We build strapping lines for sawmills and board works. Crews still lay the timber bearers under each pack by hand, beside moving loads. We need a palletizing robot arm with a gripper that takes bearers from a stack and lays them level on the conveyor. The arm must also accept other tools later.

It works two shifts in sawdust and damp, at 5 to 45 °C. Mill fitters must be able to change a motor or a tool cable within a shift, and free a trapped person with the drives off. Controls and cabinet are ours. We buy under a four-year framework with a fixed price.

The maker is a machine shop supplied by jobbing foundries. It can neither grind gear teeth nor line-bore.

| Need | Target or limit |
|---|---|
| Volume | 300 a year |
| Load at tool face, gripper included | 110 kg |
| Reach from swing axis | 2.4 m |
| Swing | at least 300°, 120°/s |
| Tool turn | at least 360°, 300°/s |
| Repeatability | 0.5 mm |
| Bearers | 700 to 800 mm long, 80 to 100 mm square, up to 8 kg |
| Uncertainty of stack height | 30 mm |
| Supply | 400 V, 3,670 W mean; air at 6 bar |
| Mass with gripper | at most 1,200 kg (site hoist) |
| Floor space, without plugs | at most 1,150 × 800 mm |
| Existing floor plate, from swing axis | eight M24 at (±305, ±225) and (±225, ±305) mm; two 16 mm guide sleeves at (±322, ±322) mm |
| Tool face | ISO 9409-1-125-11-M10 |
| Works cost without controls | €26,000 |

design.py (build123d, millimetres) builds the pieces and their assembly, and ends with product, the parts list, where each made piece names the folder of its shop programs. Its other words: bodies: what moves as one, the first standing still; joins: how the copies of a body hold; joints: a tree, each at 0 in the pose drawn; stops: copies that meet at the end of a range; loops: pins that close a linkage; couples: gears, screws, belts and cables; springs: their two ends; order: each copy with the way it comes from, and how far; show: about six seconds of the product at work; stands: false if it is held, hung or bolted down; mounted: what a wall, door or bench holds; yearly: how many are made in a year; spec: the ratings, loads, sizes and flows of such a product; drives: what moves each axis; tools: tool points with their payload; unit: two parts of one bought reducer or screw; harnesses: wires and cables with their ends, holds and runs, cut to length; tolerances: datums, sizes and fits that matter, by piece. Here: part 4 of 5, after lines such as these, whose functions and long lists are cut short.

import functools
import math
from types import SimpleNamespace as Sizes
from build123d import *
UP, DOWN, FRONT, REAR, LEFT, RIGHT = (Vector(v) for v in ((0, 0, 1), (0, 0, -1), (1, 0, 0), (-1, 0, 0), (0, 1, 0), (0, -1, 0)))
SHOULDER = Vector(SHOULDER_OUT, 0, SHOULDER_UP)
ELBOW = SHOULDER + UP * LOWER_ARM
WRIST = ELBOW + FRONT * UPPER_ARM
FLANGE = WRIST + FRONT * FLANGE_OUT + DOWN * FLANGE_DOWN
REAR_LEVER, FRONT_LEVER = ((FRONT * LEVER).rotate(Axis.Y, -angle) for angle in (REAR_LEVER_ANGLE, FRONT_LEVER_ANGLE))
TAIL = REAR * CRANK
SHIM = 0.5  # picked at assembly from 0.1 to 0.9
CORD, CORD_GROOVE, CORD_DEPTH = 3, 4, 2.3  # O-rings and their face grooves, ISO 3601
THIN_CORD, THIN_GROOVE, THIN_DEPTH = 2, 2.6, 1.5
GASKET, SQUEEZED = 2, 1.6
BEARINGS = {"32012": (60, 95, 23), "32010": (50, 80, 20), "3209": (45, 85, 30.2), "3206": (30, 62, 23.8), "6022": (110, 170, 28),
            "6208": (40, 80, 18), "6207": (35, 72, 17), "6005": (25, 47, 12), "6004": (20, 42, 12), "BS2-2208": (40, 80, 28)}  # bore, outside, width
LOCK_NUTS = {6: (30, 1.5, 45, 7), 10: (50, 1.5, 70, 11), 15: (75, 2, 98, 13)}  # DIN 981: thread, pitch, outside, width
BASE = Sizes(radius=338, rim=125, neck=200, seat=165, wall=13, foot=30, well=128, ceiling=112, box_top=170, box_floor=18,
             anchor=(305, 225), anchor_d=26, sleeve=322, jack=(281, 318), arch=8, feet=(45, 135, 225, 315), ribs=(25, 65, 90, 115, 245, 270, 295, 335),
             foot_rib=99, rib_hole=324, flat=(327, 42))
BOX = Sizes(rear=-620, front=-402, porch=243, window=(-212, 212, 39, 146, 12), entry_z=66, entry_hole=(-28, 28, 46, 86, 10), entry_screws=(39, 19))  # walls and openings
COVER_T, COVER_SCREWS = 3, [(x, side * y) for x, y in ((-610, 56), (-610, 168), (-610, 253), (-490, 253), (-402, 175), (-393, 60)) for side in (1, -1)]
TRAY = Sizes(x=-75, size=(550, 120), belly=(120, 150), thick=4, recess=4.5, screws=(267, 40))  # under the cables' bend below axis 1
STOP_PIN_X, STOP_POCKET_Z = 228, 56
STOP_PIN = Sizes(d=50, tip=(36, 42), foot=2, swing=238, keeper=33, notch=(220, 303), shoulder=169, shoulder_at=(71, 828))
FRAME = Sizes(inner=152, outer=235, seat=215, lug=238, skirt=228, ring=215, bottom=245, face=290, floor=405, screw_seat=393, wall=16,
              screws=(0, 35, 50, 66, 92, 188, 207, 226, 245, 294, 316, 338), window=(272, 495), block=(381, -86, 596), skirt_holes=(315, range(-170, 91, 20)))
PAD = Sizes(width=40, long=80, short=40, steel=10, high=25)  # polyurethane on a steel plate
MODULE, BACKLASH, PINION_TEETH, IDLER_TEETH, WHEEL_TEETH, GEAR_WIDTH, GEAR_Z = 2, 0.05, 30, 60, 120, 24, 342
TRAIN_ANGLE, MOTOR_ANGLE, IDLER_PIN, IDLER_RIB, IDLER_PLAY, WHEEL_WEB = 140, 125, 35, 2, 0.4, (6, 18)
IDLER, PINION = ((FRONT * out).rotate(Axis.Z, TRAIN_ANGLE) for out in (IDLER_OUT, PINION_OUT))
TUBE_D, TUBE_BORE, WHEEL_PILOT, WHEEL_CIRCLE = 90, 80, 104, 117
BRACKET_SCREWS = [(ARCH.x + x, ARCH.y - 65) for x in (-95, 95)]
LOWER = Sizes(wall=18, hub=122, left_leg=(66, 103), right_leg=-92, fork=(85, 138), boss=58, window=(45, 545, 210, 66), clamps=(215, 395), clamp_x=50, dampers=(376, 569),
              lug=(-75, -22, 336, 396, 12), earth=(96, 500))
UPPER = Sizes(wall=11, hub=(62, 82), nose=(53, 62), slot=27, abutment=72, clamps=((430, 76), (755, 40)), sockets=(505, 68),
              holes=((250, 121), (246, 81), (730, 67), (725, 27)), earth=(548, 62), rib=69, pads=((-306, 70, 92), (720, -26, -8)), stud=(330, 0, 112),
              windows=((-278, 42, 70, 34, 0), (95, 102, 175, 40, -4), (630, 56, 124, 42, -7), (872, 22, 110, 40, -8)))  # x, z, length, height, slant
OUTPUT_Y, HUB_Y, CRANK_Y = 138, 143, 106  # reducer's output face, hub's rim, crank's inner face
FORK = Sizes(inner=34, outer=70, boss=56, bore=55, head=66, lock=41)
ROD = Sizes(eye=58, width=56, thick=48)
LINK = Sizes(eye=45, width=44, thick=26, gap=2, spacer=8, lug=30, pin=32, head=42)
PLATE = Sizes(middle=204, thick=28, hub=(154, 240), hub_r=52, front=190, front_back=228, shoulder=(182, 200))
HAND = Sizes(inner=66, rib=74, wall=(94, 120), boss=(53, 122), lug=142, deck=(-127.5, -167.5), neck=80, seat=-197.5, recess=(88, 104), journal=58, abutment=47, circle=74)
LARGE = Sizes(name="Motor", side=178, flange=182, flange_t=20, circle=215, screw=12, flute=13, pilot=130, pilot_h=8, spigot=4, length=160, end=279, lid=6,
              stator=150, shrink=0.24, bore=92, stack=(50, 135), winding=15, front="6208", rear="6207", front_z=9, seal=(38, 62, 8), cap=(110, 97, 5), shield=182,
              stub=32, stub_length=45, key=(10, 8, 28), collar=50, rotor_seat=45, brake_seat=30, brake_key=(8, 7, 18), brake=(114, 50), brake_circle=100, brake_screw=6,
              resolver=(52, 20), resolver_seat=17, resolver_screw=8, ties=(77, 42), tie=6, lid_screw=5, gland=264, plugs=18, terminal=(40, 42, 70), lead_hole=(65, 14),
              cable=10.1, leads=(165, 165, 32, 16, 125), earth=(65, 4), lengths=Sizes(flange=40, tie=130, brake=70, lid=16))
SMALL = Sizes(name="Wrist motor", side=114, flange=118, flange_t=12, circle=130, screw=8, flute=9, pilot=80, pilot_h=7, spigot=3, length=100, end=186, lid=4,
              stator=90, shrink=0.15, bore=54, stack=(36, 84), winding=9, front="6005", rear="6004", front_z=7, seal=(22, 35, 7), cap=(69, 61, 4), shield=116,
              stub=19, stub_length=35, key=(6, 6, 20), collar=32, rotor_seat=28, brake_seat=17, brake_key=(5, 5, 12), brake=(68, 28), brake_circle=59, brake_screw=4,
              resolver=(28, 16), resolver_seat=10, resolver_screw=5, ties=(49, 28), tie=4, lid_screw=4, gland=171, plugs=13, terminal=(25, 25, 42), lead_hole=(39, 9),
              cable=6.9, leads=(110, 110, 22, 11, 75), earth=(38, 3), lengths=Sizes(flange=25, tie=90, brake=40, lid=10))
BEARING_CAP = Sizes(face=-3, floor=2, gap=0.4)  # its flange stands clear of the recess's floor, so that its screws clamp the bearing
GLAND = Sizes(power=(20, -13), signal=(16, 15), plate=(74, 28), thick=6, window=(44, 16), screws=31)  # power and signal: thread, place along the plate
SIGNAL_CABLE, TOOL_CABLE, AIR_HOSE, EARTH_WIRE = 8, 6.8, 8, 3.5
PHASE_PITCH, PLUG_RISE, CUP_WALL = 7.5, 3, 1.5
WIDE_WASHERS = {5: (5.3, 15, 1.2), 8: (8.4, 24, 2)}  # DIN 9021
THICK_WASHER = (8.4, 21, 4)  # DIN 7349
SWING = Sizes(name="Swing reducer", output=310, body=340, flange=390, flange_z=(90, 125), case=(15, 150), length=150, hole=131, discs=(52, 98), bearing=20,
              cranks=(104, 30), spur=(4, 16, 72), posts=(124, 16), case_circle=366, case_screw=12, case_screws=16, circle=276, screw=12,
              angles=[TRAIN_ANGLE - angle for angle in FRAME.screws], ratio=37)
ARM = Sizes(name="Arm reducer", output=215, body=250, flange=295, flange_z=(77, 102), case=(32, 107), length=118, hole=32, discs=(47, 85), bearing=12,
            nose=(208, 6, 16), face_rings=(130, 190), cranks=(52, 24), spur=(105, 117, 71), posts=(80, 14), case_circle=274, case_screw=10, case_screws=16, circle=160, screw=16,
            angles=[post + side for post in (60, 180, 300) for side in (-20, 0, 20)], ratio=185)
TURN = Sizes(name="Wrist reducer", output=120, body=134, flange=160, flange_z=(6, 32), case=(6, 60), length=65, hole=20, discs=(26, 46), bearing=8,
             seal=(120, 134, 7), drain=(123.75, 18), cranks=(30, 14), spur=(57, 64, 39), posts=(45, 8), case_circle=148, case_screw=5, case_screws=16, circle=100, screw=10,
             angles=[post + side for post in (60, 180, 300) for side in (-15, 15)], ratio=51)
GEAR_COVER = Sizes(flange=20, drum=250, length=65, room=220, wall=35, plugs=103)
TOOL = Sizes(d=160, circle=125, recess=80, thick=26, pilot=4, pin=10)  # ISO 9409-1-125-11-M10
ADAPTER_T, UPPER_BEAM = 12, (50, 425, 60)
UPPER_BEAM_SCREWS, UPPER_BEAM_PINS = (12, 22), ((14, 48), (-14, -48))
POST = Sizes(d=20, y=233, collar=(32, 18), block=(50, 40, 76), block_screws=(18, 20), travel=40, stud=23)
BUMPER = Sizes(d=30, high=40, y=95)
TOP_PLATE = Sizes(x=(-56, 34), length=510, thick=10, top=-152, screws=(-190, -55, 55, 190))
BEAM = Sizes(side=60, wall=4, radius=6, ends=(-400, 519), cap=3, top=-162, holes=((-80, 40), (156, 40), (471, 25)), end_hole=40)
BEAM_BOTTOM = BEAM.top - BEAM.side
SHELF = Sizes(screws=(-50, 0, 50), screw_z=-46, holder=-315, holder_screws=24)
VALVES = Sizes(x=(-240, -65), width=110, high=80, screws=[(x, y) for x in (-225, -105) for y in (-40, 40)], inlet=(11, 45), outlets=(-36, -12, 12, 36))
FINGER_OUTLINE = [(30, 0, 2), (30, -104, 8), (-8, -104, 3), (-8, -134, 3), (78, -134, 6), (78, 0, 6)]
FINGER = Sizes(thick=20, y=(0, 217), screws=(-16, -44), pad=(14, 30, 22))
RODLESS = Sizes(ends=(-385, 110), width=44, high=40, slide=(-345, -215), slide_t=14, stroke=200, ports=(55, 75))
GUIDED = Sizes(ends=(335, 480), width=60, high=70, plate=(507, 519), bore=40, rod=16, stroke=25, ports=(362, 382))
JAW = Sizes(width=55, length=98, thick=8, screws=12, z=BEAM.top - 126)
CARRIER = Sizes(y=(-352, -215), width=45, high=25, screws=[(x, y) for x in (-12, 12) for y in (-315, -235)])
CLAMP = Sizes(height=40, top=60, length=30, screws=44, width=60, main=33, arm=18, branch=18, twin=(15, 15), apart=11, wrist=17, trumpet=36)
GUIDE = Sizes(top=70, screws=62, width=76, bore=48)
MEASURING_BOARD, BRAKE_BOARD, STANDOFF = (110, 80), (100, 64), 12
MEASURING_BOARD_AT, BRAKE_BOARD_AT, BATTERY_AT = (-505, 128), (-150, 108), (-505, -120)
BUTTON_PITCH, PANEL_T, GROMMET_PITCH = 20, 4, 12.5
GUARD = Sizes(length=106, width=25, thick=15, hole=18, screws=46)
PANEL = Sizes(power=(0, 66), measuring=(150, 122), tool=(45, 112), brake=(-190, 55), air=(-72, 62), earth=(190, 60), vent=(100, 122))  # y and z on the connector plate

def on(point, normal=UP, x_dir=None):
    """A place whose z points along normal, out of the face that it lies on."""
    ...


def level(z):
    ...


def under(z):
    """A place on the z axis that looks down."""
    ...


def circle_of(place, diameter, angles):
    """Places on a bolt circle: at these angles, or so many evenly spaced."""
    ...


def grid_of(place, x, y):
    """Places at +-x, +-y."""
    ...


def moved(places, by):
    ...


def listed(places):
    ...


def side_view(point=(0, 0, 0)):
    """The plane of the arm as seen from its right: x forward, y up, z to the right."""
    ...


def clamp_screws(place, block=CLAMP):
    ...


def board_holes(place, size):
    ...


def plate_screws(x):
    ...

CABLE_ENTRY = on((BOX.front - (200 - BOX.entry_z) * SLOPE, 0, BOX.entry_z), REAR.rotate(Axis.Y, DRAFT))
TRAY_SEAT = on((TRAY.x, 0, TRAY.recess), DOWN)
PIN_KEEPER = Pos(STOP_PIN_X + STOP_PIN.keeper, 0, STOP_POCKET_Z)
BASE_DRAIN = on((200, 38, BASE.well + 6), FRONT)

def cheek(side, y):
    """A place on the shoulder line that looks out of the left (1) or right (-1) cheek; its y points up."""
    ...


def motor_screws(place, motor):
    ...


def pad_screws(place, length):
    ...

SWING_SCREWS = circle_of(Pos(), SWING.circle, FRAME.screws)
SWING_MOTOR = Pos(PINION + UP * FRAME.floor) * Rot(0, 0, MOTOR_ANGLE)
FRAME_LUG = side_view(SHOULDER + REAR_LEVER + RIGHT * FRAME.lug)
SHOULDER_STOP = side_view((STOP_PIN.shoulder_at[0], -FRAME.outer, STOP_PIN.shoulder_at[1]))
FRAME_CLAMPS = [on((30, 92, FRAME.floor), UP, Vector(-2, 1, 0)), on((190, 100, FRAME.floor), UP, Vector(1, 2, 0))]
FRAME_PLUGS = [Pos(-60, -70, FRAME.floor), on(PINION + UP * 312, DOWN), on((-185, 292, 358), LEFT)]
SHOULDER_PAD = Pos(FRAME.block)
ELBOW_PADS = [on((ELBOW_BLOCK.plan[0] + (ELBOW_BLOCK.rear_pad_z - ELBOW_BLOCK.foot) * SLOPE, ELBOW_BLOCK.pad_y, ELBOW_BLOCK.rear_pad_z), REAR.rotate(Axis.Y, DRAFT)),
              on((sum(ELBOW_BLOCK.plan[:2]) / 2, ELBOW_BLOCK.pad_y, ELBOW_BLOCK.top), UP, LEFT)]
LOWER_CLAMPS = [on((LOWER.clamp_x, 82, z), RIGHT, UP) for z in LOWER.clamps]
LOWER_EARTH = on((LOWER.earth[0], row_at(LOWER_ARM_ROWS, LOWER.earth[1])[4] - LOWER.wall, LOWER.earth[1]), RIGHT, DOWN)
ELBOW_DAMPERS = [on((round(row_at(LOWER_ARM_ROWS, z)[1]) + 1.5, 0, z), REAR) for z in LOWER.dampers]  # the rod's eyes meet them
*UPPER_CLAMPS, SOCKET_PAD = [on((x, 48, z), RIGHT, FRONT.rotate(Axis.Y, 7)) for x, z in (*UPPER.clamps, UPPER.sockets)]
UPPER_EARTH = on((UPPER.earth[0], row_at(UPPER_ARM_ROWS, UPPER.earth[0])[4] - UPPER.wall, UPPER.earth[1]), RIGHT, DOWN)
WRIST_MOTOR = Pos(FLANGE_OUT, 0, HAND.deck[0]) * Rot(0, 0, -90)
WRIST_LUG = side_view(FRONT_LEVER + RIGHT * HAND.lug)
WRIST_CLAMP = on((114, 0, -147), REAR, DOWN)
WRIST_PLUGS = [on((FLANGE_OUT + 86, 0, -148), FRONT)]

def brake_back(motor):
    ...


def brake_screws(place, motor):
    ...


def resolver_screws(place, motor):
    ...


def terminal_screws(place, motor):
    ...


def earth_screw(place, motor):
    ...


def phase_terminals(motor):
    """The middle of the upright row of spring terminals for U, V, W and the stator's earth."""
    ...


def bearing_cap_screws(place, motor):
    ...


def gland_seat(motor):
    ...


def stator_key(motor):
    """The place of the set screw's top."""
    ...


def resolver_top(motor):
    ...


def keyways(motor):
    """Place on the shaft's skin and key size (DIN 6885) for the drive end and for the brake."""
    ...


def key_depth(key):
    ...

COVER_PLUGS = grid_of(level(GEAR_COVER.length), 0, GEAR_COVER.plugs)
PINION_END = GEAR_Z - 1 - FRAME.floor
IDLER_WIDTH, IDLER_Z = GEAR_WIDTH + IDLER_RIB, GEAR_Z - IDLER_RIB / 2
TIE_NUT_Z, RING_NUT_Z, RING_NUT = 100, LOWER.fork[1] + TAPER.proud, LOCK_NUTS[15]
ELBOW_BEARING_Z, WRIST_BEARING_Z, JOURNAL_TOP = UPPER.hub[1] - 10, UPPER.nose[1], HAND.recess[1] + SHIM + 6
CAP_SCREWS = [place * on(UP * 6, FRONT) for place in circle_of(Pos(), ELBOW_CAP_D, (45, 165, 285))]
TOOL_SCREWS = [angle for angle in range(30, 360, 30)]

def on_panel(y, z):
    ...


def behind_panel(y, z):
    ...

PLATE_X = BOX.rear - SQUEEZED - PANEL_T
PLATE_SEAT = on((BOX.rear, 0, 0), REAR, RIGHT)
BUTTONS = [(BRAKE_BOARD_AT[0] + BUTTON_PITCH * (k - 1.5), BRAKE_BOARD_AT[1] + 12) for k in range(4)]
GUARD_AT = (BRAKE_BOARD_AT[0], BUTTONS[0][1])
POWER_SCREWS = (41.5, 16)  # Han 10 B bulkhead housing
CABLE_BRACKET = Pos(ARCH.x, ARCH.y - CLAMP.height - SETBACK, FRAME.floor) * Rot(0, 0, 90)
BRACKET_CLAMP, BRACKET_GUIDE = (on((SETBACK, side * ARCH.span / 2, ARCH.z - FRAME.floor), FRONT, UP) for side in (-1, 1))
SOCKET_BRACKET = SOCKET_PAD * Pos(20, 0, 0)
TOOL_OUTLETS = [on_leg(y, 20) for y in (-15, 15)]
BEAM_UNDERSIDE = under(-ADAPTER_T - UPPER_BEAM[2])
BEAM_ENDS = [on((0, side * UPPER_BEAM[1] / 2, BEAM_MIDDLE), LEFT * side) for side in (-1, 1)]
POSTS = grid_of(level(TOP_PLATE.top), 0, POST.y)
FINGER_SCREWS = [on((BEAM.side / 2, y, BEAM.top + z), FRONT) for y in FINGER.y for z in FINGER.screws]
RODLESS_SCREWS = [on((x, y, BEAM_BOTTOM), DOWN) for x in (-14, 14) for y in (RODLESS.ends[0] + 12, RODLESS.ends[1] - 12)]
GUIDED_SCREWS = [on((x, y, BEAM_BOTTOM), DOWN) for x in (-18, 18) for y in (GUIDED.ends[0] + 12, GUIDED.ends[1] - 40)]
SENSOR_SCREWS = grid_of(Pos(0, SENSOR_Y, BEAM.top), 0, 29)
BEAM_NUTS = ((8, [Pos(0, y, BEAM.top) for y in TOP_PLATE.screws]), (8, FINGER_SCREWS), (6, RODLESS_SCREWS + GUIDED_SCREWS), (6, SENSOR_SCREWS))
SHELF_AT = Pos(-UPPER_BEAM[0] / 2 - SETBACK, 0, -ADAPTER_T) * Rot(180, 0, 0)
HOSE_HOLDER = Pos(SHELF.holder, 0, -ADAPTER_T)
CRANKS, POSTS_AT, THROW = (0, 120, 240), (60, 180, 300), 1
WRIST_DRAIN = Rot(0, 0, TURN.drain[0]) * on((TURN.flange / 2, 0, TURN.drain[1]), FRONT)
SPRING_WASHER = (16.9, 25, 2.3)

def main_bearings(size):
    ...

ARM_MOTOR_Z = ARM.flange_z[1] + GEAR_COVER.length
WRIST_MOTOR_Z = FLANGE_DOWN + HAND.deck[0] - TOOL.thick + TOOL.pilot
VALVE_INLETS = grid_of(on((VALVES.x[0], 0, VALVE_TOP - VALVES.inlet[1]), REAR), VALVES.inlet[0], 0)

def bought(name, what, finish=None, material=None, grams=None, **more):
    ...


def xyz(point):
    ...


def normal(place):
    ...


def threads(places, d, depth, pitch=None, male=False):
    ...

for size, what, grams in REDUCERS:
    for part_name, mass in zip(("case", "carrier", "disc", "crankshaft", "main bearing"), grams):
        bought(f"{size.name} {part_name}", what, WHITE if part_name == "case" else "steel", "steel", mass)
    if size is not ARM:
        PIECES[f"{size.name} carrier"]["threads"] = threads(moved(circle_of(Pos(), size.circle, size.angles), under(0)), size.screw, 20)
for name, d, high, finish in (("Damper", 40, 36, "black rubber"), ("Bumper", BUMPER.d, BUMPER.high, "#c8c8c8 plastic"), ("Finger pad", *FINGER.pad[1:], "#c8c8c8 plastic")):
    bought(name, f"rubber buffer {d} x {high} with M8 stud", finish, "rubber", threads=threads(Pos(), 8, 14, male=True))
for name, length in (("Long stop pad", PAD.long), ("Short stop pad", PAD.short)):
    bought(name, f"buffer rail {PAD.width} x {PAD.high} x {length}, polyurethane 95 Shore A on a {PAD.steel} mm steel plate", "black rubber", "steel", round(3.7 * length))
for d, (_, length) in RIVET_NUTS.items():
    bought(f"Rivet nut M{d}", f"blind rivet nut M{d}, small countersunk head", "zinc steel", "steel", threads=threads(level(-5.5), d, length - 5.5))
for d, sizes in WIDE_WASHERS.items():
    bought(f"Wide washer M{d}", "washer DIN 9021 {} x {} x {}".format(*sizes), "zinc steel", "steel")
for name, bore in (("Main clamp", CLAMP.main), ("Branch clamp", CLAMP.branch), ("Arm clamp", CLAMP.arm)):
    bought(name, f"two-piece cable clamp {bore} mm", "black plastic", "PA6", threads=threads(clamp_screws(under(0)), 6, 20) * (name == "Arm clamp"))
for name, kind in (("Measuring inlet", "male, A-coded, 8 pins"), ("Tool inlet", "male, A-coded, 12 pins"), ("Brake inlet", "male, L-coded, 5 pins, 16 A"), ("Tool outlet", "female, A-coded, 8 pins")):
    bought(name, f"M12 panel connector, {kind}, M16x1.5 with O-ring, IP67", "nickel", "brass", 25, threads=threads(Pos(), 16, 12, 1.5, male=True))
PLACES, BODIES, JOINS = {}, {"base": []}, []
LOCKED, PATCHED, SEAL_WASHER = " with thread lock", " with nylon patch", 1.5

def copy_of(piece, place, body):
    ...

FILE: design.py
class Bench:
    """The steps that build the robot or one of its groups. A piece comes along its own z unless a way is given."""

    def __init__(self, name=""):
        self.name, self.steps = name, []

    def step(self, copies, way, travel):
        self.steps.append({"put": copies, "path": [xyz(move) for move in way]} if isinstance(way, list) else {"put": copies, "from": xyz(way), "travel": travel})

    def put(self, piece, places, body, travel=60, way=None, into=None, join="press"):
        copies = [copy_of(piece, place, body) for place in listed(places)]
        self.step(copies, way or normal(listed(places)[0]), travel)
        JOINS.extend([name, into, join] for name in copies if into)
        return copies[0]

    def unit(self, parts, way, travel):
        """The parts (piece, place, body) of one bought unit."""
        copies = [copy_of(*part) for part in parts]
        self.step(copies, way, travel)
        return copies

    def fit(self, group, way, travel=300):
        self.steps.append({"group": group.name, "steps": group.steps})
        self.step(["@" + group.name], way, travel)

    def screws(self, d, length, places, body, kind="Screw", lock="", grade="", onward=()):
        """onward: the rest of their way, where they sit between walls."""
        standard = {"Screw": "ISO4762", "Button screw": "ISO7380", "Countersunk screw": "ISO10642"}[kind]
        return self.put(bought(f"{kind} M{d}x{length}{lock}", f"{standard} M{d}x{length}{grade}"), places, body, length + 2,
                        onward and [normal(listed(places)[0]) * (length + 2), *onward])

    def bearing(self, size, place, shaft, housing, way=None, travel=60, sealed=False, play=""):
        """shaft and housing: the copy that the ring is pressed to (None where it slides on), and its body."""
        kind = "spherical roller" if size.startswith("BS2") else "tapered roller" if len(size) == 5 else "double-row angular contact ball" if size[0] == "3" else "ball"
        rings = [bought(f"Bearing {size} {ring} ring", f"{kind} bearing {size}" + "-2RS" * sealed + play, "steel", "steel") for ring in ("inner", "outer")]
        copies = self.unit([(ring, place, body) for ring, (_, body) in zip(rings, (shaft, housing))], way or normal(place), travel)
        JOINS.extend([name, seat, "press"] for name, (seat, _) in zip(copies, (shaft, housing)) if seat)

    def seal(self, size, place, housing, way=None, travel=60, rubber="NBR"):
        name = "x".join(map(str, size))
        self.put(bought(f"Seal {name}", f"shaft seal DIN 3760 {name} {rubber}", "black rubber", f"rubber {rubber}"), place, housing[1], travel, way, housing[0])

    def o_ring(self, bore, face, body, travel=60, cord=CORD, depth=CORD_DEPTH):
        """It lies in a groove under the face."""
        self.put(bought(f"O-ring {bore}", f"ORING {bore}x{cord}", material="rubber NBR"), face * level(-depth / 2), body, travel)

    def keeper(self, d, place, body):
        """A wide washer under a locked screw."""
        self.put(f"Wide washer M{d}", place, body, 10)
        self.screws(d, 2 * d, place * level(WIDE_WASHERS[d][2]), body, "Button screw", lock=LOCKED)

    def lock_nut(self, number, place, body, travel=60):
        thread, pitch, _, width = LOCK_NUTS[number]
        return self.put(bought(f"Lock nut KM{number}{LOCKED}", f"lock nut DIN 981 KM{number}", "blackened steel", "steel", threads=threads(level(width), thread, width, pitch)), place, body, travel)

    def oil_plugs(self, places, body):
        self.put("Plug washer", places, body, 20)
        self.put("Oil plug", moved(listed(places), level(SEAL_WASHER)), body, 20)

    def circlip(self, bore, place, body):
        self.put(bought(f"Circlip {bore}", f"circlip DIN 472 {bore}", "blackened steel", "spring steel", flexible=True), place, body, 30)

    def key(self, place, size, shaft):
        name = "x".join(map(str, size))
        self.put(bought(f"Key {name}", f"parallel key DIN 6885 A {name}", "steel", "steel"), place * level(-key_depth(size)), shaft[1], 12, into=shaft[0])


def reducer_parts(size, seat, fixed, turning, turn=0):
    at, thick = seat * Rot(0, 0, turn), (size.discs[1] - size.discs[0]) / 2
    return [(f"{size.name} case", seat, fixed), (f"{size.name} carrier", at, turning),
            (f"{size.name} disc", at * level(size.discs[0]), turning), (f"{size.name} disc", at * level(size.discs[0] + thick) * Rot(0, 0, 120), turning),
            *((f"{size.name} crankshaft", place, turning) for place in circle_of(at, 2 * size.cranks[0], CRANKS)),
            *((f"{size.name} main bearing", at * level(z), turning) for z in main_bearings(size))]


MOTORS = {}


def fit_motor(bench, axis, motor, at, body, gear, phase=0):
    """Builds a servo motor aside, with its gear, and bolts it on; its gland plate and lid follow the harness."""
    group, core, piece = Bench(f"{axis} motor"), Bench(f"{axis} motor shaft"), lambda name: f"{motor.name} {name}"
    spinning, turned_to, out, back = f"{axis} rotor", at * Rot(0, 0, phase), normal(at), at * level(brake_back(motor))
    (drive_seat, drive_key), (brake_seat, brake_key) = keyways(motor)
    housing = group.put(piece("housing"), at, body), body
    winding = group.put(piece("stator"), at, body, motor.length, into=housing[0])  # shrunk into the bare housing at 150 C; all else follows cold
    group.put("Stator key screw", at * stator_key(motor), body, 20)  # with thread sealant
    shaft = core.put(piece("shaft"), turned_to, spinning), spinning
    magnets = core.put(piece("rotor"), turned_to, spinning, motor.end, into=shaft[0])
    core.bearing(motor.rear, at * level(motor.length - 2), shaft, (None, body), travel=110, sealed=True)
    core.key(turned_to * brake_seat, brake_key, shaft)
    group.fit(core, out, motor.end)  # on a guide mandrel
    group.bearing(motor.front, at * level(motor.front_z), shaft, housing, -out, 90, sealed=True)  # pressed by both rings
    group.o_ring(BEARINGS[motor.front][1] - 1, at * under(BEARING_CAP.floor - BEARING_CAP.gap), body, cord=THIN_CORD, depth=THIN_GROOVE)
    bearing_cap_copy = group.put(piece("bearing cap"), at, body, way=-out), body
    group.screws(motor.cap[2], 16, bearing_cap_screws(at * under(BEARING_CAP.face), motor), body, lock=LOCKED)  # crosswise, to 2 N m
    group.seal(motor.seal, at * under(BEARING_CAP.face + motor.seal[2]), bearing_cap_copy, -out, rubber="FKM")  # over a fitting sleeve
    group.put(piece("wave spring"), at * level(motor.length - 2 + BEARINGS[motor.rear][2]), body, 100)
    group.put(piece("brake housing"), at, body, 120)  # on flange sealant
    earth = group.screws(motor.earth[1], 10, earth_screw(at * level(motor.shield + 1), motor), body)
    group.screws(motor.tie, motor.lengths.tie, grid_of(at * level(motor.end - motor.tie - 1), *motor.ties), body)
    brake = group.unit([(piece("brake"), at, body), (piece("brake disc"), turned_to, spinning)], out, 110)
    group.screws(motor.brake_screw, motor.lengths.brake, brake_screws(back, motor), body)
    sensor = group.unit([(piece("resolver"), at, body), (piece("resolver rotor"), turned_to, spinning)], out, 60)
    group.keeper(motor.resolver_screw, turned_to * level(resolver_top(motor)), spinning)  # clamps the resolver's rotor, once that is turned to the magnets
    terminal = group.put(piece("terminal"), at, body)
    group.put(piece("shaft guard"), at, body)
    group.screws(3, 10, resolver_screws(back * level(4 + CUP_WALL), motor) + terminal_screws(back * level(4), motor), body)
    group.key(turned_to * drive_seat, drive_key, shaft)
    name, end = gear
    pinion = group.put(name, turned_to, spinning, way=-out)
    if name == "Swing pinion":
        group.put("Pinion washer", turned_to * level(end), spinning, way=-out)
    group.screws(motor.tie + 2, 5 * math.floor((-end - motor.stub_length + 18) / 5), turned_to * under(end), spinning, lock=LOCKED)
    bench.o_ring(motor.pilot, at, body)
    bench.fit(group, out, 90)
    bench.screws(motor.screw, motor.lengths.flange, motor_screws(at * level(motor.flange_t), motor), body)
    MOTORS[axis] = Sizes(size=motor, at=at, body=body, stator=winding, rotor=magnets, earth=earth, brake=brake[0], resolver=sensor[0], gear=pinion, terminal=terminal)


def fit_board(bench, piece, size, foot, flipped=False):
    """A board on four posts; foot is the place under its middle."""
    bench.put("Board post", board_holes(foot, size), "base", 20)
    name = bench.put(piece, foot * (level(STANDOFF + 1.6) * Rot(0, 180, 0) if flipped else level(STANDOFF)), "base", 170, normal(foot))
    bench.screws(3, 6, board_holes(foot * level(STANDOFF + 1.6), size), "base")
    return name


def fit_link(bench, piece, at, lugs):
    """A levelling link between two lugs (place, copy, body)."""
    group, body = Bench(piece.lower()), piece.lower()
    link_copy = group.put(piece, at, body), body
    for lug, _, holder in lugs:
        group.bearing("3206", lug * level(LINK.spacer), (None, holder), link_copy)
        group.circlip(62, lug * level(LINK.spacer + BEARINGS["3206"][2]), body)
        group.seal((40, 52, 5), lug * level(LINK.gap + 0.5), link_copy, -normal(lug))
        group.put("Link spacer", lug, holder, way=-normal(lug))
    bench.fit(group, REAR + UP, 200)
    for lug, lug_copy, holder in lugs:
        bench.put("Link pin", lug, holder, 80, -normal(lug), lug_copy)
        bench.lock_nut(6, lug * level(LINK.spacer + BEARINGS["3206"][2]), holder, 30)
        bench.put("Link cap", lug * level(LINK.gap + LINK.width), body, 20, into=link_copy[0])


line = Bench()

# base
line.put("Base", Pos(), "base")
line.put("Stop pin", Pos(STOP_PIN_X, 0, 0), "base", 180)
line.put("Thick washer", PIN_KEEPER, "base", way=[FRONT * 3.5, UP * 200])
line.screws(8, 20, PIN_KEEPER * level(THICK_WASHER[2]), "base", lock=LOCKED)
line.put("Stop sleeve", Pos(STOP_PIN_X, 0, STOP_PIN.swing - STOP_PIN.tip[1]), "base", into="Stop pin-1")
line.put("Drain plug", BASE_DRAIN * level(-1), "base", 20)
line.put("Cable tube", Pos(), "base", into="Base-1", join="glue")  # retaining compound, which also keeps the oil in
line.put("Tube bush", level(BASE.ceiling), "base", 140, DOWN, into="Cable tube-1")
line.put("Cable tray", TRAY_SEAT, "base", 20)
line.screws(5, 12, grid_of(TRAY_SEAT * level(TRAY.thick), *TRAY.screws), "base", "Countersunk screw", lock=LOCKED)
fit_board(line, "Measuring board", MEASURING_BOARD, Pos(*MEASURING_BOARD_AT, BASE.box_floor))
line.put("Battery", Pos(*BATTERY_AT, BASE.box_floor), "base", 170)
line.screws(3, 10, grid_of(Pos(*BATTERY_AT, BASE.box_floor + 4), 0, 34), "base")

# axis 1
line.o_ring(SWING.body, level(BASE.seat + CORD_DEPTH), "base", 260)
line.unit([*reducer_parts(SWING, under(FRAME.face), "base", "frame", -TRAIN_ANGLE), ("Swing reducer centre shaft", level(GEAR_Z + WHEEL_WEB[0]) * Rot(0, 0, TRAIN_ANGLE), "swing input")], UP, 280)
line.screws(SWING.case_screw, 55, circle_of(level(FRAME.face - SWING.flange_z[0]), SWING.case_circle, SWING.case_screws), "base")
line.put("Swing wheel", level(GEAR_Z) * Rot(0, 0, TRAIN_ANGLE), "swing input", 80)
line.screws(6, 25, circle_of(level(GEAR_Z + WHEEL_WEB[1]) * Rot(0, 0, TRAIN_ANGLE), WHEEL_CIRCLE, 8), "swing input", lock=LOCKED)
turntable, idler, idler_at = Bench("frame"), Bench("idler"), Pos(IDLER + UP * IDLER_Z)
frame = turntable.put("Frame", Pos(), "frame"), "frame"
turntable.put("Idler spacer", idler_at, "frame", 90)
idler.put("Swing idler", idler_at * Rot(0, 0, TRAIN_ANGLE + 180 / IDLER_TEETH), "idler")
idler.bearing("6005", idler_at, (None, "frame"), ("Swing idler-1", "idler"), DOWN)
idler.put("Support ring", idler_at * level(GEAR_WIDTH / 2), "frame")
idler.bearing("6005", idler_at * level(GEAR_WIDTH / 2 + IDLER_RIB), (None, "frame"), ("Swing idler-1", "idler"))
turntable.fit(idler, [-IDLER, DOWN * 160])
turntable.put("Idler pin", idler_at, "frame", 100, into="Frame-1")
turntable.seal((SWING.body, 372, 16), level(FRAME.bottom), frame, DOWN)
for plug in FRAME_PLUGS:
    turntable.oil_plugs(plug, "frame")
for piece, length, place in (("Long stop pad", PAD.long, SHOULDER_PAD), *(("Short stop pad", PAD.short, place) for place in ELBOW_PADS)):
    turntable.put(piece, place, "frame", 20)
    turntable.screws(6, 20, pad_screws(place * level(PAD.steel), length), "frame", lock=LOCKED)
for side in (-1, 1):
    turntable.seal((ARM.output, ARM.body, 15), cheek(side, FRAME.inner + 1), frame, travel=100)
line.fit(turntable, UP, 220)
line.screws(SWING.screw, 120, moved(SWING_SCREWS, level(FRAME.screw_seat)), "frame")
line.seal((TUBE_D, 110, 12), under(FRAME.floor - 2), frame, UP)
line.put("Tube bush", under(FRAME.floor - 1), "base", 40, UP, into="Cable tube-1")
line.put("Cable bracket", CABLE_BRACKET, "frame")
line.screws(6, 16, [Pos(*spot, FRAME.floor + PANEL_T) for spot in BRACKET_SCREWS], "frame", lock=LOCKED)
line.put("Shoulder stop pin", SHOULDER_STOP * under(0), "frame", 180, RIGHT, into="Frame-1")
line.put("Stop sleeve", SHOULDER_STOP * under(STOP_PIN.tip[1] - STOP_PIN.shoulder), "frame", into="Shoulder stop pin-1")

# axes 2 and 3
arm = Bench("lower arm")
arm.put("Lower arm", Pos(SHOULDER), "lower arm")
arm.put("Damper", [Pos(SHOULDER) * place for place in ELBOW_DAMPERS], "lower arm", 20)
arm.bearing("6022", cheek(1, LOWER.left_leg[1] - 30), ("Crank-1", "crank"), (None, "lower arm"), sealed=True, play=" C4")  # its play takes up what the two reducers are out of line
arm.put("Crank", Pos(SHOULDER), "crank", 260, LEFT)
line.fit(arm, UP, 350)
for axis, side, body in (("shoulder", -1, "lower arm"), ("elbow", 1, "crank")):
    at = cheek(side, OUTPUT_Y)
    line.o_ring(ARM.body, at * level(ARM.flange_z[0] + CORD_DEPTH), "frame")
    for bore in ARM.face_rings:
        line.o_ring(bore, at * level(CORD_DEPTH), body, 120)
    line.unit(reducer_parts(ARM, at, "frame", body), normal(at), 120)  # on two guide studs
    seats = circle_of(at * level(ARM.length - 20), ARM.circle, ARM.angles)
    line.put("Spring washer", seats, body, 30)
    line.screws(ARM.screw, 130, moved(seats, level(SPRING_WASHER[2])), body, lock=LOCKED, grade=" 12.9")  # 300 N m, 125 kN each: the joint holds 13,500 N m
    cover = at * level(ARM.flange_z[1])
    line.o_ring(ARM.body, cover, "frame")
    line.put("Gear cover", cover, "frame")
    line.screws(ARM.case_screw, 65, circle_of(cover * level(GEAR_COVER.flange), ARM.case_circle, ARM.case_screws), "frame")
    line.oil_plugs([cover * plug for plug in COVER_PLUGS], "frame")
    fit_motor(line, axis, LARGE, at * level(ARM_MOTOR_Z), "frame", ("Arm reducer input gear", ARM.spur[0] - ARM_MOTOR_Z))
fit_motor(line, "swing", LARGE, SWING_MOTOR, "frame", ("Swing pinion", PINION_END - 4), phase=TRAIN_ANGLE - MOTOR_ANGLE)

# upper arm and elbow
arm = Bench("upper arm")
upper = arm.put("Upper arm", Pos(ELBOW), "upper arm"), "upper arm"
for k, (way, hand) in enumerate(((LEFT, "Left"), (RIGHT, "Right"))):
    arm.bearing("32012", on(ELBOW + way * ELBOW_BEARING_Z, -way), (f"{hand} elbow journal-1", "lower arm"), upper, way)
    arm.seal((80, 100, 10), on(ELBOW + way * UPPER.hub[1], -way), upper, way)
    arm.bearing("BS2-2208", on(WRIST + way * WRIST_BEARING_Z, -way), (f"Wrist journal-{k + 1}", "wrist"), upper, way, sealed=True)
line.fit(arm, UP, 200)
line.put("Left elbow journal", on(ELBOW, LEFT), "lower arm", 100)
line.put("Tie rod", on(ELBOW + LEFT * (TIE_NUT_Z + 25), LEFT), "lower arm", 300)  # its nuts get 170 N m, or 55 kN, and make one shaft of journals and spacer
line.put("Elbow spacer", side_view(ELBOW), "lower arm", 200)
line.put("Right elbow journal", side_view(ELBOW), "lower arm", 100)
for way in (LEFT, RIGHT):
    line.put("Tie rod washer", on(ELBOW + way * TIE_NUT_Z, way), "lower arm", 150)
    line.put("Tie rod nut", on(ELBOW + way * (TIE_NUT_Z + 3), way), "lower arm", 150)
for way, hand in ((LEFT, "Left"), (RIGHT, "Right")):
    JOINS.append([line.put("Taper sleeve", on(ELBOW, way), "lower arm", 160, into="Lower arm-1"), f"{hand} elbow journal-1", "press"])
    line.lock_nut(15, on(ELBOW + way * RING_NUT_Z, way), "lower arm", 110)  # 300 N m: the sleeve then presses with 80 kN, and holds 9 kN along the axis
line.put("Elbow cap", on(ELBOW + LEFT * RING_NUT_Z, LEFT), "lower arm")
for place in CAP_SCREWS:
    line.put("Set screw", PLACES["Elbow cap"][0] * place, "lower arm", 10)

# parallel rod
rod_ends = ((side_view(SHOULDER + TAIL), "crank"), (side_view(ELBOW + TAIL), "upper arm"))
group, half = Bench("parallel rod"), BEARINGS["3209"][2] / 2
eyes = group.put("Parallel rod", rod_ends[0][0], "rod"), "rod"
for k, (end, body) in enumerate(rod_ends):
    group.bearing("3209", end * level(-half), (f"Rod shaft-{k + 1}", body), eyes)
    group.circlip(85, end * level(half), "rod")
    group.seal((FORK.bore, 85, 8), end * under(ROD.width / 2 - 1), eyes, RIGHT)
    group.seal((FORK.bore, 72, 8), end * level(1 - ROD.width / 2), eyes, LEFT)
line.fit(group, REAR, 150)
for end, body in rod_ends:
    line.put("Rod shaft", end, body, 120)
    line.put("Rod sleeve", end, body, way=LEFT)
    line.screws(12, 40, end * under(13 - FORK.outer), body, lock=LOCKED)
    line.keeper(8, end * Pos(FORK.lock, 0, FORK.outer), body)

# elbow plate
group, width = Bench("elbow plate"), BEARINGS["32010"][2]
triangle = group.put("Elbow plate", side_view(ELBOW + RIGHT * PLATE.middle), "plate"), "plate"
for y, way in ((PLATE.shoulder[0] - width, LEFT), (PLATE.shoulder[1] + width, RIGHT)):
    group.bearing("32010", on(ELBOW + RIGHT * y, -way), (None, "lower arm"), triangle, way)
group.seal((HAND.journal, 80, 8), side_view(ELBOW + RIGHT * PLATE.hub[0]), triangle, LEFT)
line.fit(group, RIGHT, 100)
line.lock_nut(10, side_view(ELBOW + RIGHT * (PLATE.shoulder[1] + width)), "lower arm")
line.put("Plate cap", side_view(ELBOW + RIGHT * PLATE.hub[1]), "plate", into=triangle[0])

# wrist and axis 4
wrist, tool = Bench("wrist"), Pos(FLANGE)
output = tool * level(TOOL.thick - TOOL.pilot)
wrist.put("Wrist housing", Pos(WRIST), "wrist")
wrist.o_ring(TURN.body + 1, output * under(TURN.flange_z[1] - THIN_DEPTH), "wrist", cord=THIN_CORD, depth=THIN_DEPTH)
wrist.unit(reducer_parts(TURN, output, "wrist", "flange"), DOWN, 80)
wrist.screws(TURN.case_screw, 30, circle_of(output * under(TURN.flange_z[0] + 5.5), TURN.case_circle, TURN.case_screws), "wrist")
wrist.seal(TURN.seal, output * level(TURN.flange_z[0]), ("Wrist reducer case-1", "wrist"), DOWN)  # over a fitting sleeve
wrist.put("Drain plug", output * WRIST_DRAIN * level(-1), "wrist", 20)
wrist.put("Tool flange", tool, "flange", way=DOWN)
wrist.screws(TURN.screw, 25, moved(circle_of(tool, TURN.circle, TURN.angles), under(13)), "flange")
fit_motor(wrist, "wrist", SMALL, Pos(WRIST) * WRIST_MOTOR, "wrist", ("Wrist reducer input gear", TURN.spur[0] - WRIST_MOTOR_Z))
wrist.oil_plugs(Pos(WRIST) * WRIST_PLUGS[0], "wrist")
line.fit(wrist, FRONT, 150)
for way in (LEFT, RIGHT):
    line.put("Wrist shim", on(WRIST + way * HAND.recess[1], way), "wrist")
    line.put("Wrist journal", on(WRIST, way), "wrist", 100)  # an anvil in the slot backs the inner ring
    line.screws(6, 16, circle_of(on(WRIST + way * JOURNAL_TOP, way), HAND.circle, 6), "wrist", lock=LOCKED)
    line.put("Wrist cap", on(WRIST + way * HAND.boss[1], way), "wrist", into="Wrist housing-1")

# levelling links
LOWER_LINK_Y, UPPER_LINK_Y = (lug + LINK.gap + LINK.width / 2 for lug in (FRAME.lug, HAND.lug))
fit_link(line, "Lower link", side_view(SHOULDER + REAR_LEVER + RIGHT * LOWER_LINK_Y), [(FRAME_LUG, *frame), (side_view(ELBOW + REAR_LEVER + RIGHT * FRAME.lug), *triangle)])
fit_link(line, "Upper link", side_view(ELBOW + FRONT_LEVER + RIGHT * UPPER_LINK_Y),
         [(on(ELBOW + FRONT_LEVER + RIGHT * PLATE.front, LEFT), *triangle), (Pos(WRIST) * WRIST_LUG, "Wrist housing-1", "wrist")])

# gripper
line.put("Tool pin", tool * Pos(TOOL.circle / 2, 0, -10), "flange", way=DOWN, into="Tool flange-1")
line.put("Adapter plate", tool, "flange", way=DOWN)
line.screws(10, 25, circle_of(tool * under(-ADAPTER_T), TOOL.circle, TOOL_SCREWS[::2]), "flange", "Countersunk screw")
line.put("Tool pin", [tool * Pos(*spot, -ADAPTER_T - 10) for spot in UPPER_BEAM_PINS], "flange", way=DOWN, into="Adapter plate-1")
head = Bench("gripper head")
head.put("Upper beam", tool, "flange")
for end, turn in zip(BEAM_ENDS, (180, 0)):
    head.put("Block shim", tool * end, "flange")
    head.put("Linear bearing block", tool * Rot(0, 0, turn) * Pos(0, POST.y, -ADAPTER_T), "flange", way=normal(end))
    head.screws(6, 45, grid_of(tool * end * level(SHIM + POST.block[1] - 6.5), *POST.block_screws), "flange")
head.put("Bumper", grid_of(tool * BEAM_UNDERSIDE, 0, BUMPER.y), "flange", 20)
head.put("Shelf", tool * SHELF_AT, "flange", way=REAR)
head.screws(8, 20, [tool * on((-UPPER_BEAM[0] / 2 - PANEL_T, y, SHELF.screw_z), REAR) for y in SHELF.screws], "flange", lock=LOCKED)
head.put("Valve terminal", tool, "flange", way=DOWN)
head.screws(5, 16, [tool * Pos(*spot, -ADAPTER_T) for spot in VALVES.screws], "flange", "Button screw", lock=LOCKED)
head.put("Hose holder", tool * HOSE_HOLDER, "flange")
head.screws(5, 12, grid_of(tool * HOSE_HOLDER * under(-PANEL_T), 0, SHELF.holder_screws), "flange", "Button screw", lock=PATCHED)
line.fit(head, DOWN, 60)
line.screws(10, 65, grid_of(tool * BEAM_UNDERSIDE * level(-11), *UPPER_BEAM_SCREWS), "flange", lock=LOCKED)
beam = Bench("gripper beam")
beam.put("Long beam", tool, "beam")
for y, way in ((BEAM.ends[0] + BEAM.cap, RIGHT), (BEAM.ends[1] - BEAM.cap, LEFT)):
    beam.put("Beam end cap", tool * on((0, y, BEAM.top - BEAM.side / 2), way), "beam", into="Long beam-1", join="weld")
for d, places in BEAM_NUTS:
    beam.put(f"Rivet nut M{d}", [tool * place for place in places], "beam", 20, into="Long beam-1", join="crimp")
group = Bench("top plate")
group.put("Top plate", tool * level(BEAM.top), "beam")
group.put("Weld nut", grid_of(tool * under(BEAM.top), 0, POST.y), "beam", into="Top plate-1", join="weld")  # on a mandrel, so that the thread runs on
beam.fit(group, UP, 60)
beam.screws(8, 25, [tool * Pos(0, y, TOP_PLATE.top) for y in TOP_PLATE.screws], "beam", "Countersunk screw", lock=LOCKED)
beam.unit([("Rodless cylinder", tool, "beam"), ("Rodless cylinder slide", tool, "long jaw")], DOWN, 60)
beam.screws(6, 55, [tool * screw * level(RODLESS.high) for screw in RODLESS_SCREWS], "beam")
beam.put("Jaw carrier", tool, "long jaw", way=DOWN)
beam.screws(6, 35, [tool * on((*spot, BEAM_BOTTOM - RODLESS.high - RODLESS.slide_t - CARRIER.high), DOWN) for spot in CARRIER.screws], "long jaw")
beam.unit([("Clamp cylinder", tool, "beam"), ("Clamp cylinder yoke", tool, "clamp jaw")], DOWN, 60)
beam.screws(6, 90, [tool * screw * level(GUIDED.high) for screw in GUIDED_SCREWS], "beam")
for place, body in ((on((0, CARRIER.y[0], JAW.z), RIGHT), "long jaw"), (on((0, GUIDED.plate[1], JAW.z), LEFT, REAR), "clamp jaw")):
    beam.put("Jaw", tool * place, body)
    beam.screws(8, 20, grid_of(tool * place * level(JAW.thick), JAW.screws, 0), body, "Countersunk screw", lock=LOCKED)
beam.put("Side finger", [tool * side_view((0, y + FINGER.thick / 2, BEAM.top)) for y in FINGER.y], "beam", way=FRONT)
beam.screws(8, 65, [tool * screw * level(FINGER_OUTLINE[-1][0] - BEAM.side / 2) for screw in FINGER_SCREWS], "beam")
beam.put("Finger pad", [tool * on((FINGER.pad[0], y, BEAM.top + FINGER_OUTLINE[-2][1]), DOWN) for y in FINGER.y], "beam", 20)
beam.put("Bearer sensor", tool, "beam")
beam.screws(6, 20, [tool * screw * level(5) for screw in SENSOR_SCREWS], "beam", lock=PATCHED)
beam.put("Post spring", [tool * post for post in POSTS], "beam")
line.fit(beam, DOWN, 100)
line.put("Guide post", [tool * post for post in POSTS], "beam", 170)  # with thread lock

# the arm's harness is laid here, with its plugs, clamps, gland plates and socket bracket on it
for piece, place, block, length in (("Cable guide", CABLE_BRACKET * BRACKET_GUIDE, GUIDE, 90), ("Main clamp", CABLE_BRACKET * BRACKET_CLAMP, CLAMP, 75)):
    line.put(piece, place, "frame", way=[LEFT * 80, FRONT * 600])
    line.screws(6, length, clamp_screws(place * level(block.top), block), "frame", onward=[FRONT * 600])
    line.put("Nut M6", clamp_screws(place * under(-PANEL_T), block), "frame", way=[RIGHT * 20, REAR * 600])
for place in FRAME_CLAMPS:
    onward = [RIGHT * 70, FRONT * 600]
    line.put("Branch clamp", place, "frame", way=[UP * 80, *onward])
    line.screws(6, 70, clamp_screws(place * level(CLAMP.top)), "frame", onward=onward)
for place, way in zip(LOWER_CLAMPS, ([RIGHT * 50, UP * 580, FRONT * 150], [RIGHT * 50, UP * 400, FRONT * 150])):
    line.put("Arm clamp", Pos(SHOULDER) * place, "lower arm", way=way)
    line.screws(6, 35, moved(clamp_screws(Pos(SHOULDER) * place), under(-20)), "lower arm", "Button screw")
line.put("Arm clamp", Pos(ELBOW) * UPPER_CLAMPS[0], "upper arm", way=[RIGHT * 18, Vector(-200, 0, 14), DOWN * 150])
line.screws(6, 30, moved(clamp_screws(Pos(ELBOW) * UPPER_CLAMPS[0]), under(-13)), "upper arm", "Button screw")
ARM_EARTHS = {"lower arm": (Pos(SHOULDER) * LOWER_EARTH, [REAR * 50, RIGHT * 300]), "upper arm": (Pos(ELBOW) * UPPER_EARTH, [Vector(80, 0, -6), RIGHT * 200])}
ARM_EARTH_SCREWS = {body: line.screws(6, 12, place * level(1), body, onward=onward) for body, (place, onward) in ARM_EARTHS.items()}
group, (AIR_OUTLET, TOOL_OUTLET) = Bench("socket bracket"), [Pos(ELBOW) * SOCKET_BRACKET * outlet for outlet in TOOL_OUTLETS]
group.put("Socket bracket", Pos(ELBOW) * SOCKET_BRACKET, "upper arm")
group.put("Tool outlet", TOOL_OUTLET, "upper arm")
group.put("Air coupling", AIR_OUTLET, "upper arm")
line.fit(group, [RIGHT * 30, Vector(250, 0, -28), UP * 150])
line.screws(6, 20, moved(clamp_screws(Pos(ELBOW) * SOCKET_PAD), under(-13)), "upper arm", "Button screw", lock=LOCKED)

# the tool's harness is plugged on here; it wears fastest, and is changed alone
line.put("Twin clamp", Pos(ELBOW) * UPPER_CLAMPS[1], "upper arm", way=[RIGHT * 18, UP * 150])
line.screws(6, 30, moved(clamp_screws(Pos(ELBOW) * UPPER_CLAMPS[1]), under(-13)), "upper arm", "Button screw")
line.put("Trumpet clamp", Pos(WRIST) * WRIST_CLAMP, "wrist")
line.screws(6, 70, clamp_screws(Pos(WRIST) * WRIST_CLAMP * level(CLAMP.top)), "wrist")

# each motor's two plugs go in through its window, which the gland plate then shuts
for axis, drive in MOTORS.items():
    lid, seat, group = drive.at * level(drive.size.end), drive.at * gland_seat(drive.size), Bench(f"{axis} gland plate")
    drive.outlet = seat * level(SQUEEZED + GLAND.thick)
    line.put("Gland gasket", seat, drive.body, 30)
    group.put("Gland plate", seat * level(SQUEEZED), drive.body)
    drive.glands = [group.put(piece, drive.outlet * Pos(x, 0, 0), drive.body, 20) for piece, (_, x) in ((f"{drive.size.name} gland", GLAND.power), ("Signal gland", GLAND.signal))]
    line.fit(group, normal(seat), 30)
    line.screws(4, 16, grid_of(drive.outlet, GLAND.screws, 0), drive.body)
    line.o_ring(drive.size.stator + 4, lid, drive.body)
    line.put(f"{drive.size.name} lid", lid, drive.body)
    line.screws(drive.size.lid_screw, drive.size.lengths.lid, grid_of(lid * level(drive.size.lid), *drive.size.ties[::-1]), drive.body, "Button screw")

# the base's rear box, shut against dust and water on all sides
line.put("Cable entry", CABLE_ENTRY, "base", way=[REAR * 10, UP * 170])
line.screws(6, 40, grid_of(CABLE_ENTRY * level(CLAMP.length), *BOX.entry_screws), "base")
panel = Bench("connector plate")

panel.put("Connector plate", PLATE_SEAT * level(SQUEEZED), "base")
panel.put("Power connector", on_panel(*PANEL.power), "base")
panel.screws(4, 8, grid_of(on_panel(*PANEL.power) * level(4), *POWER_SCREWS), "base")  # these and the plate's other open threads go in with sealant
for piece, spot in (("Measuring inlet", PANEL.measuring), ("Tool inlet", PANEL.tool), ("Brake inlet", PANEL.brake), ("Air coupling", PANEL.air), ("Vent plug", PANEL.vent)):
    panel.put(piece, on_panel(*spot), "base")
for spot in BUTTONS:
    panel.unit([(piece, on_panel(*spot), "base") for piece in ("Button bush", "Button dome")], REAR, 20)
panel.put("Button guard", on_panel(*GUARD_AT) * Rot(0, 0, 90), "base", 20)
panel.screws(4, 20, grid_of(on_panel(*GUARD_AT) * level(GUARD.thick), GUARD.screws, 0), "base")
EARTH_SCREW = panel.screws(6, 16, behind_panel(*PANEL.earth) * level(1), "base")
panel.put("Nut M6", on_panel(*PANEL.earth), "base", 20)
fit_board(panel, "Brake release board", BRAKE_BOARD, behind_panel(*BRAKE_BOARD_AT), flipped=True)
line.put("Plate gasket", PLATE_SEAT, "base")
line.fit(panel, REAR, 80)
line.screws(6, 16, plate_screws(PLATE_X), "base")
line.put("Cover gasket", level(BASE.box_top), "base")
line.put("Base cover", level(BASE.box_top + SQUEEZED), "base")
line.screws(6, 16, [Pos(*spot, BASE.box_top + SQUEEZED + COVER_T) for spot in COVER_SCREWS], "base", "Button screw")


# ================================================================ wiring
SERIAL_PINS = ["+24V", "GND", "TX_P", "TX_N", "RX_P", "RX_N"]
BRAKE_PINS = ["+24V_PB", "RELEASE", "BRAKE_GND", "PTC0", "PTC4"]
BATTERY_PINS = ["VBAT", "GND"]
TOOL_PINS = ["+24V_TOOL", "TOOL_GND", "LONG_SHUT", "LONG_OPEN", "CLAMP_SHUT", "CLAMP_OPEN", "BEARER", "PRESSURE"]
BRAKE_OHMS = (24, 24, 24, 48)


def resolver_pins(axis):
    """Three twisted pairs, each in a screen of its own, which is earthed at the measuring board."""
    return ["EXC_P", "EXC_N", "SHIELD", f"COS{axis}", "MID", "SHIELD", f"SIN{axis}", "MID", "SHIELD"]


def brake_pins(axis):
    """The brake, and the winding's thermistors, which lie in one loop through all four motors."""
    return [f"BRAKE{axis}", "BRAKE_GND", f"PTC{axis - 1}", f"PTC{axis}"]


def amps_on(net, amps):
    return 0 if net in ("PE", "SHIELD") else 0.002 if net.startswith("PTC") else 0.05 if net.startswith(("EXC", "COS", "SIN", "MID")) else amps


def cable(kind, start, end, nets, amps, pins=(1, 1), **more):
    colours = ["white", "brown", "green", "yellow", "grey", "pink", "blue", "red", "orange", "black", "violet", "green", "pink"]
    colour = lambda k, net: {"SHIELD": "shield", "PE": "green-yellow"}.get(net, colours[k])
    return {"kind": f"grey {kind}", "from": start, "to": end,
            "cores": [[net, str(pins[0] + k), str(pins[1] + k), colour(k, net), amps_on(net, amps)] for k, net in enumerate(nets)], **more}


def leads(start, end, nets, size, amps, pins=(1, 1)):
    colour = lambda k, net: "green-yellow" if net == "PE" else "black" if "GND" in net else "red" if k == 0 else "white"
    return [[net, f"{start}.{pins[0] + k}", f"{end}.{pins[1] + k}", f"{size} {colour(k, net)}", amps_on(net, amps)] for k, net in enumerate(nets)]


def hose(d, start, end, colour="grey"):
    return {"kind": f"{colour} PU hose", "d": d, "from": start, "to": end}


def end_on(copy, by, place, **more):
    return {"on": copy, "by": by, "at": xyz(place.position), "out": xyz(normal(place)), "row": xyz(Plane(place).x_dir), **more}


def socket(board_name, number, **more):
    return {"board": f"{board_name} board-1", "ref": f"J{number}", **more}


def stripped(place, body="base"):
    """Where a jacket ends, and its cores go on."""
    return {"by": "strip", "at": xyz(place.position), "along": xyz(normal(place)), "body": body}


def held(copy, place):
    return {"by": copy, "at": xyz(place.position), "along": xyz(normal(place))}


def clamped(piece, number=1, aside=0):
    return held(f"{piece}-{number}", PLACES[piece][number - 1] * on((0, aside, CLAMP.height), FRONT))


def jumper(name, after, start, end, via, wires=(), cables=(), **cover):
    """A harness of one run, from end a to end b."""
    return {"name": name, "after": after, "ends": {"a": start, "b": end}, "runs": [{"via": ["a", *via, "b"], **cover}], "wires": list(wires), "cables": list(cables)}


def sleeved(*via):
    return {"via": list(via), "cover": "grey braid"}


def tied(*via):
    return {"via": list(via), "cover": "ties"}


def motor_leads(axis, number, phases, section, amps):
    """Stator, thermistors, brake and resolver come with leads, which end on the motor's terminal, as does the housing's earth lead.
    The phases pass the brake on one side, the thermistors' leads, in a sleeve, on the other."""
    drive = MOTORS[axis]
    motor, (half, front, _) = drive.size, drive.size.terminal
    back, coils, (hole, hole_d) = brake_back(motor), motor.stack[1] + motor.winding, motor.lead_hole
    round_brake = lambda side: [xyz((drive.at * Rot(0, 0, side * angle) * Pos(0, hole, z)).position) for angle, z in ((0, motor.shield + 5), (50, back - 5), (70, back + 16))]
    lead = lambda unit, place, pitch: end_on(unit, "lead", drive.at * place, pitch=pitch)
    tags = lambda across, up, pitch: end_on(drive.terminal, "solder", drive.at * on((across * half, front, back + up), RIGHT), pitch=pitch)
    lug = end_on(drive.earth, f"ring M{motor.earth[1]}", drive.at * earth_screw(level(motor.shield), motor) * on((0, 0, 0), FRONT, UP))
    units = (("stator leads", lead(drive.stator, Pos(-1, hole, coils), 0.2 * hole_d), end_on(drive.terminal, "spring", drive.at * phase_terminals(motor), pitch=PHASE_PITCH),
              round_brake(1), leads("a", "b", phases + ["PE"], section, amps), {}),
             ("thermistor leads", lead(drive.stator, Pos(0.5 * hole_d, hole, coils), 1.2), tags(0.8, 21, 2.5), round_brake(-1), leads("a", "b", brake_pins(number)[2:], "AWG26 PTFE 600 V", 0), {"cover": "sleeve"}),
             ("brake leads", lead(drive.brake, Pos(0.92 * half, 0.4 * front, back), 1.6), tags(0.8, 12, 2.5), [], leads("a", "b", brake_pins(number)[:2], "AWG24", 1), {}),
             ("resolver leads", lead(drive.resolver, on((0, motor.resolver[0] / 2, back + 12), LEFT), 1.2), tags(0, 12, 1.2), [], leads("a", "b", [net for net in resolver_pins(number) if net != "SHIELD"], "AWG28", 0), {}),
             ("earth lead", lug, tags(0.45, 12, 3), [xyz((drive.at * Pos(motor.earth[0], 0, back + 4)).position)], leads("a", "b", ["PE"], section, 0), {}))
    return [jumper(f"{axis.capitalize()} {name}", drive.terminal, start, end, [length, *way], wires, **cover) for (name, start, end, way, wires, cover), length in zip(units, motor.leads)]


def inside_panel(spot, depth):
    return behind_panel(*spot) * level(depth - PANEL_T)


def at_tool(*points):
    return [xyz(FLANGE + point) for point in points]


# Each motor has two jacketed, screened torsion cables: one of 600 V for its phases, whose screen is earthed all round in the cable entry and the motor's gland,
# and one of five pairs for resolver, brake and thermistors. Both arms have an earth wire of their own.
# From the foot of the cable tube all of them run loose, up and over an arch to the main clamp. These 880 mm take the swing of 165 degrees:
# 188 degrees a metre, where the thickest cable bears 199 and the air hose 250. A loop from that clamp to the lower arm takes the shoulder's travel.
POWER_CORES, SIGNAL_CORES = CABLE_ENTRY * level(CLAMP.length + 20), on((-500, 22, 92), (-2, 1, 1))
ARM_HARNESS = {
    "name": "Arm", "after": "Guide post-1",
    "ends": {"power": end_on("Power connector-1", "screw", inside_panel(PANEL.power, 12), pitch=3.6),
             "tool": end_on("Tool inlet-1", "solder", inside_panel(PANEL.tool, 12), pitch=1.4),
             "air": end_on("Air coupling-2", "fitting", inside_panel(PANEL.air, 14)),
             "brakes": socket("Brake release", 2), "power cores": stripped(POWER_CORES), "signal cores": stripped(SIGNAL_CORES),
             "tool outlet": end_on("Tool outlet-1", "solder", TOOL_OUTLET * under(-12), pitch=1.4),
             "air outlet": end_on("Air coupling-1", "fitting", AIR_OUTLET * under(-14)),
             **{f"{body} earth": end_on(ARM_EARTH_SCREWS[body], "ring M6", place * on((0, 0, 0), FRONT, UP)) for body, (place, _) in ARM_EARTHS.items()}},
    "holds": {"base": held("Cable entry-1", CABLE_ENTRY * level(CLAMP.length / 2)), "frame": clamped("Main clamp"), "rear": clamped("Branch clamp", 1),
              "left": clamped("Branch clamp", 2), **{f"arm {k}": clamped("Arm clamp", k) for k in range(1, 4)}, "arm 4": clamped("Twin clamp", aside=CLAMP.apart)},
    "runs": [sleeved("power", 210, "power cores"), ["power cores", 35, "base"], ["signal cores", 89, "base"], ["tool", 255, "base"], ["air", 255, "base"], sleeved("brakes", 260, "signal cores"),
             ["base", 1380, [-150, 0, 40], [-40, 0, 50], [-5, 0, 130], [5, -12, 410], [22, -52, 520], [25, -60, 630], [110, -60, 700], [195, -55, 620], "frame"],
             sleeved("frame", 660, [212, -45, 465], [270, -15, 465], [318, 5, 540], [300, 15, 760], "arm 1"),
             tied("frame", 225, [190, -10, 435], [175, 50, 440], "left"), tied("frame", 290, [165, -10, 440], [100, 55, 445], "rear"), tied("arm 1", 182, "arm 2"),
             sleeved("arm 2", 1050, [315, 10, 1400], [360, 0, 1590], [480, 0, 1730], "arm 3"), tied("arm 3", 335, "arm 4"),
             ["arm 3", 95, "tool outlet"], ["arm 3", 92, "air outlet"], ["arm 2", 120, "lower arm earth"], ["arm 3", 150, "upper arm earth"]],
    "wires": [wire for pin, body in enumerate(ARM_EARTHS, 17) for wire in leads("power", f"{body} earth", ["PE"], "2.5 mm2 flex", 0, (pin, 1))],
    "cables": [cable("8x0.25 screened robot cable", "tool", "tool outlet", TOOL_PINS, 0.2, d=TOOL_CABLE), hose(AIR_HOSE, "air", "air outlet", "blue")],
}
TOOL_HARNESS = {
    "name": "Tool", "after": f"Button screw M6x20{LOCKED}-1",
    "ends": {"socket": end_on("Tool outlet-1", "M12 8", TOOL_OUTLET * level(15)), "air": end_on("Air coupling-1", "fitting", AIR_OUTLET * level(18)),
             "valves": end_on("Valve terminal-1", "M12 8", tool * VALVE_INLETS[0]), "supply": end_on("Valve terminal-1", "fitting", tool * VALVE_INLETS[1])},
    "holds": {"arm": clamped("Twin clamp", aside=-CLAMP.apart), "hand": clamped("Trumpet clamp"), "shelf": held("Hose holder-1", tool * HOSE_HOLDER * level(5))},
    "runs": [["socket", 185, "arm"], ["air", 220, "arm"], sleeved("arm", 452, xyz(WRIST + (-10, 0, -20)), "hand"),
             {"via": ["hand", 880, *at_tool((-130, 70, 30), (-130, 200, 20), (-250, 290, 60), (-340, 170, 130), (-325, 50, 130)), "shelf"], "cover": "spiral"},
             ["shelf", 78, "valves"], ["shelf", 108, "supply"]],
    "cables": [cable("8x0.25 robot cable", "socket", "valves", TOOL_PINS, 0.2), hose(AIR_HOSE, "air", "supply")],
}
MOTOR_WAYS = {"swing": ("rear", (480, 480), [-45, 170, 460], [-25, 265, 510], [-55, 285, 610]), "shoulder": ("frame", (700, 730), [235, -62, 455], [285, -115, 460], [285, -200, 490], [262, -480, 540]),
              "elbow": ("left", (560, 570), [262, 200, 495], [262, 480, 540]), "wrist": ("arm 4", (465, 465), WRIST + UP * 15)}
MOTOR_LEADS = []
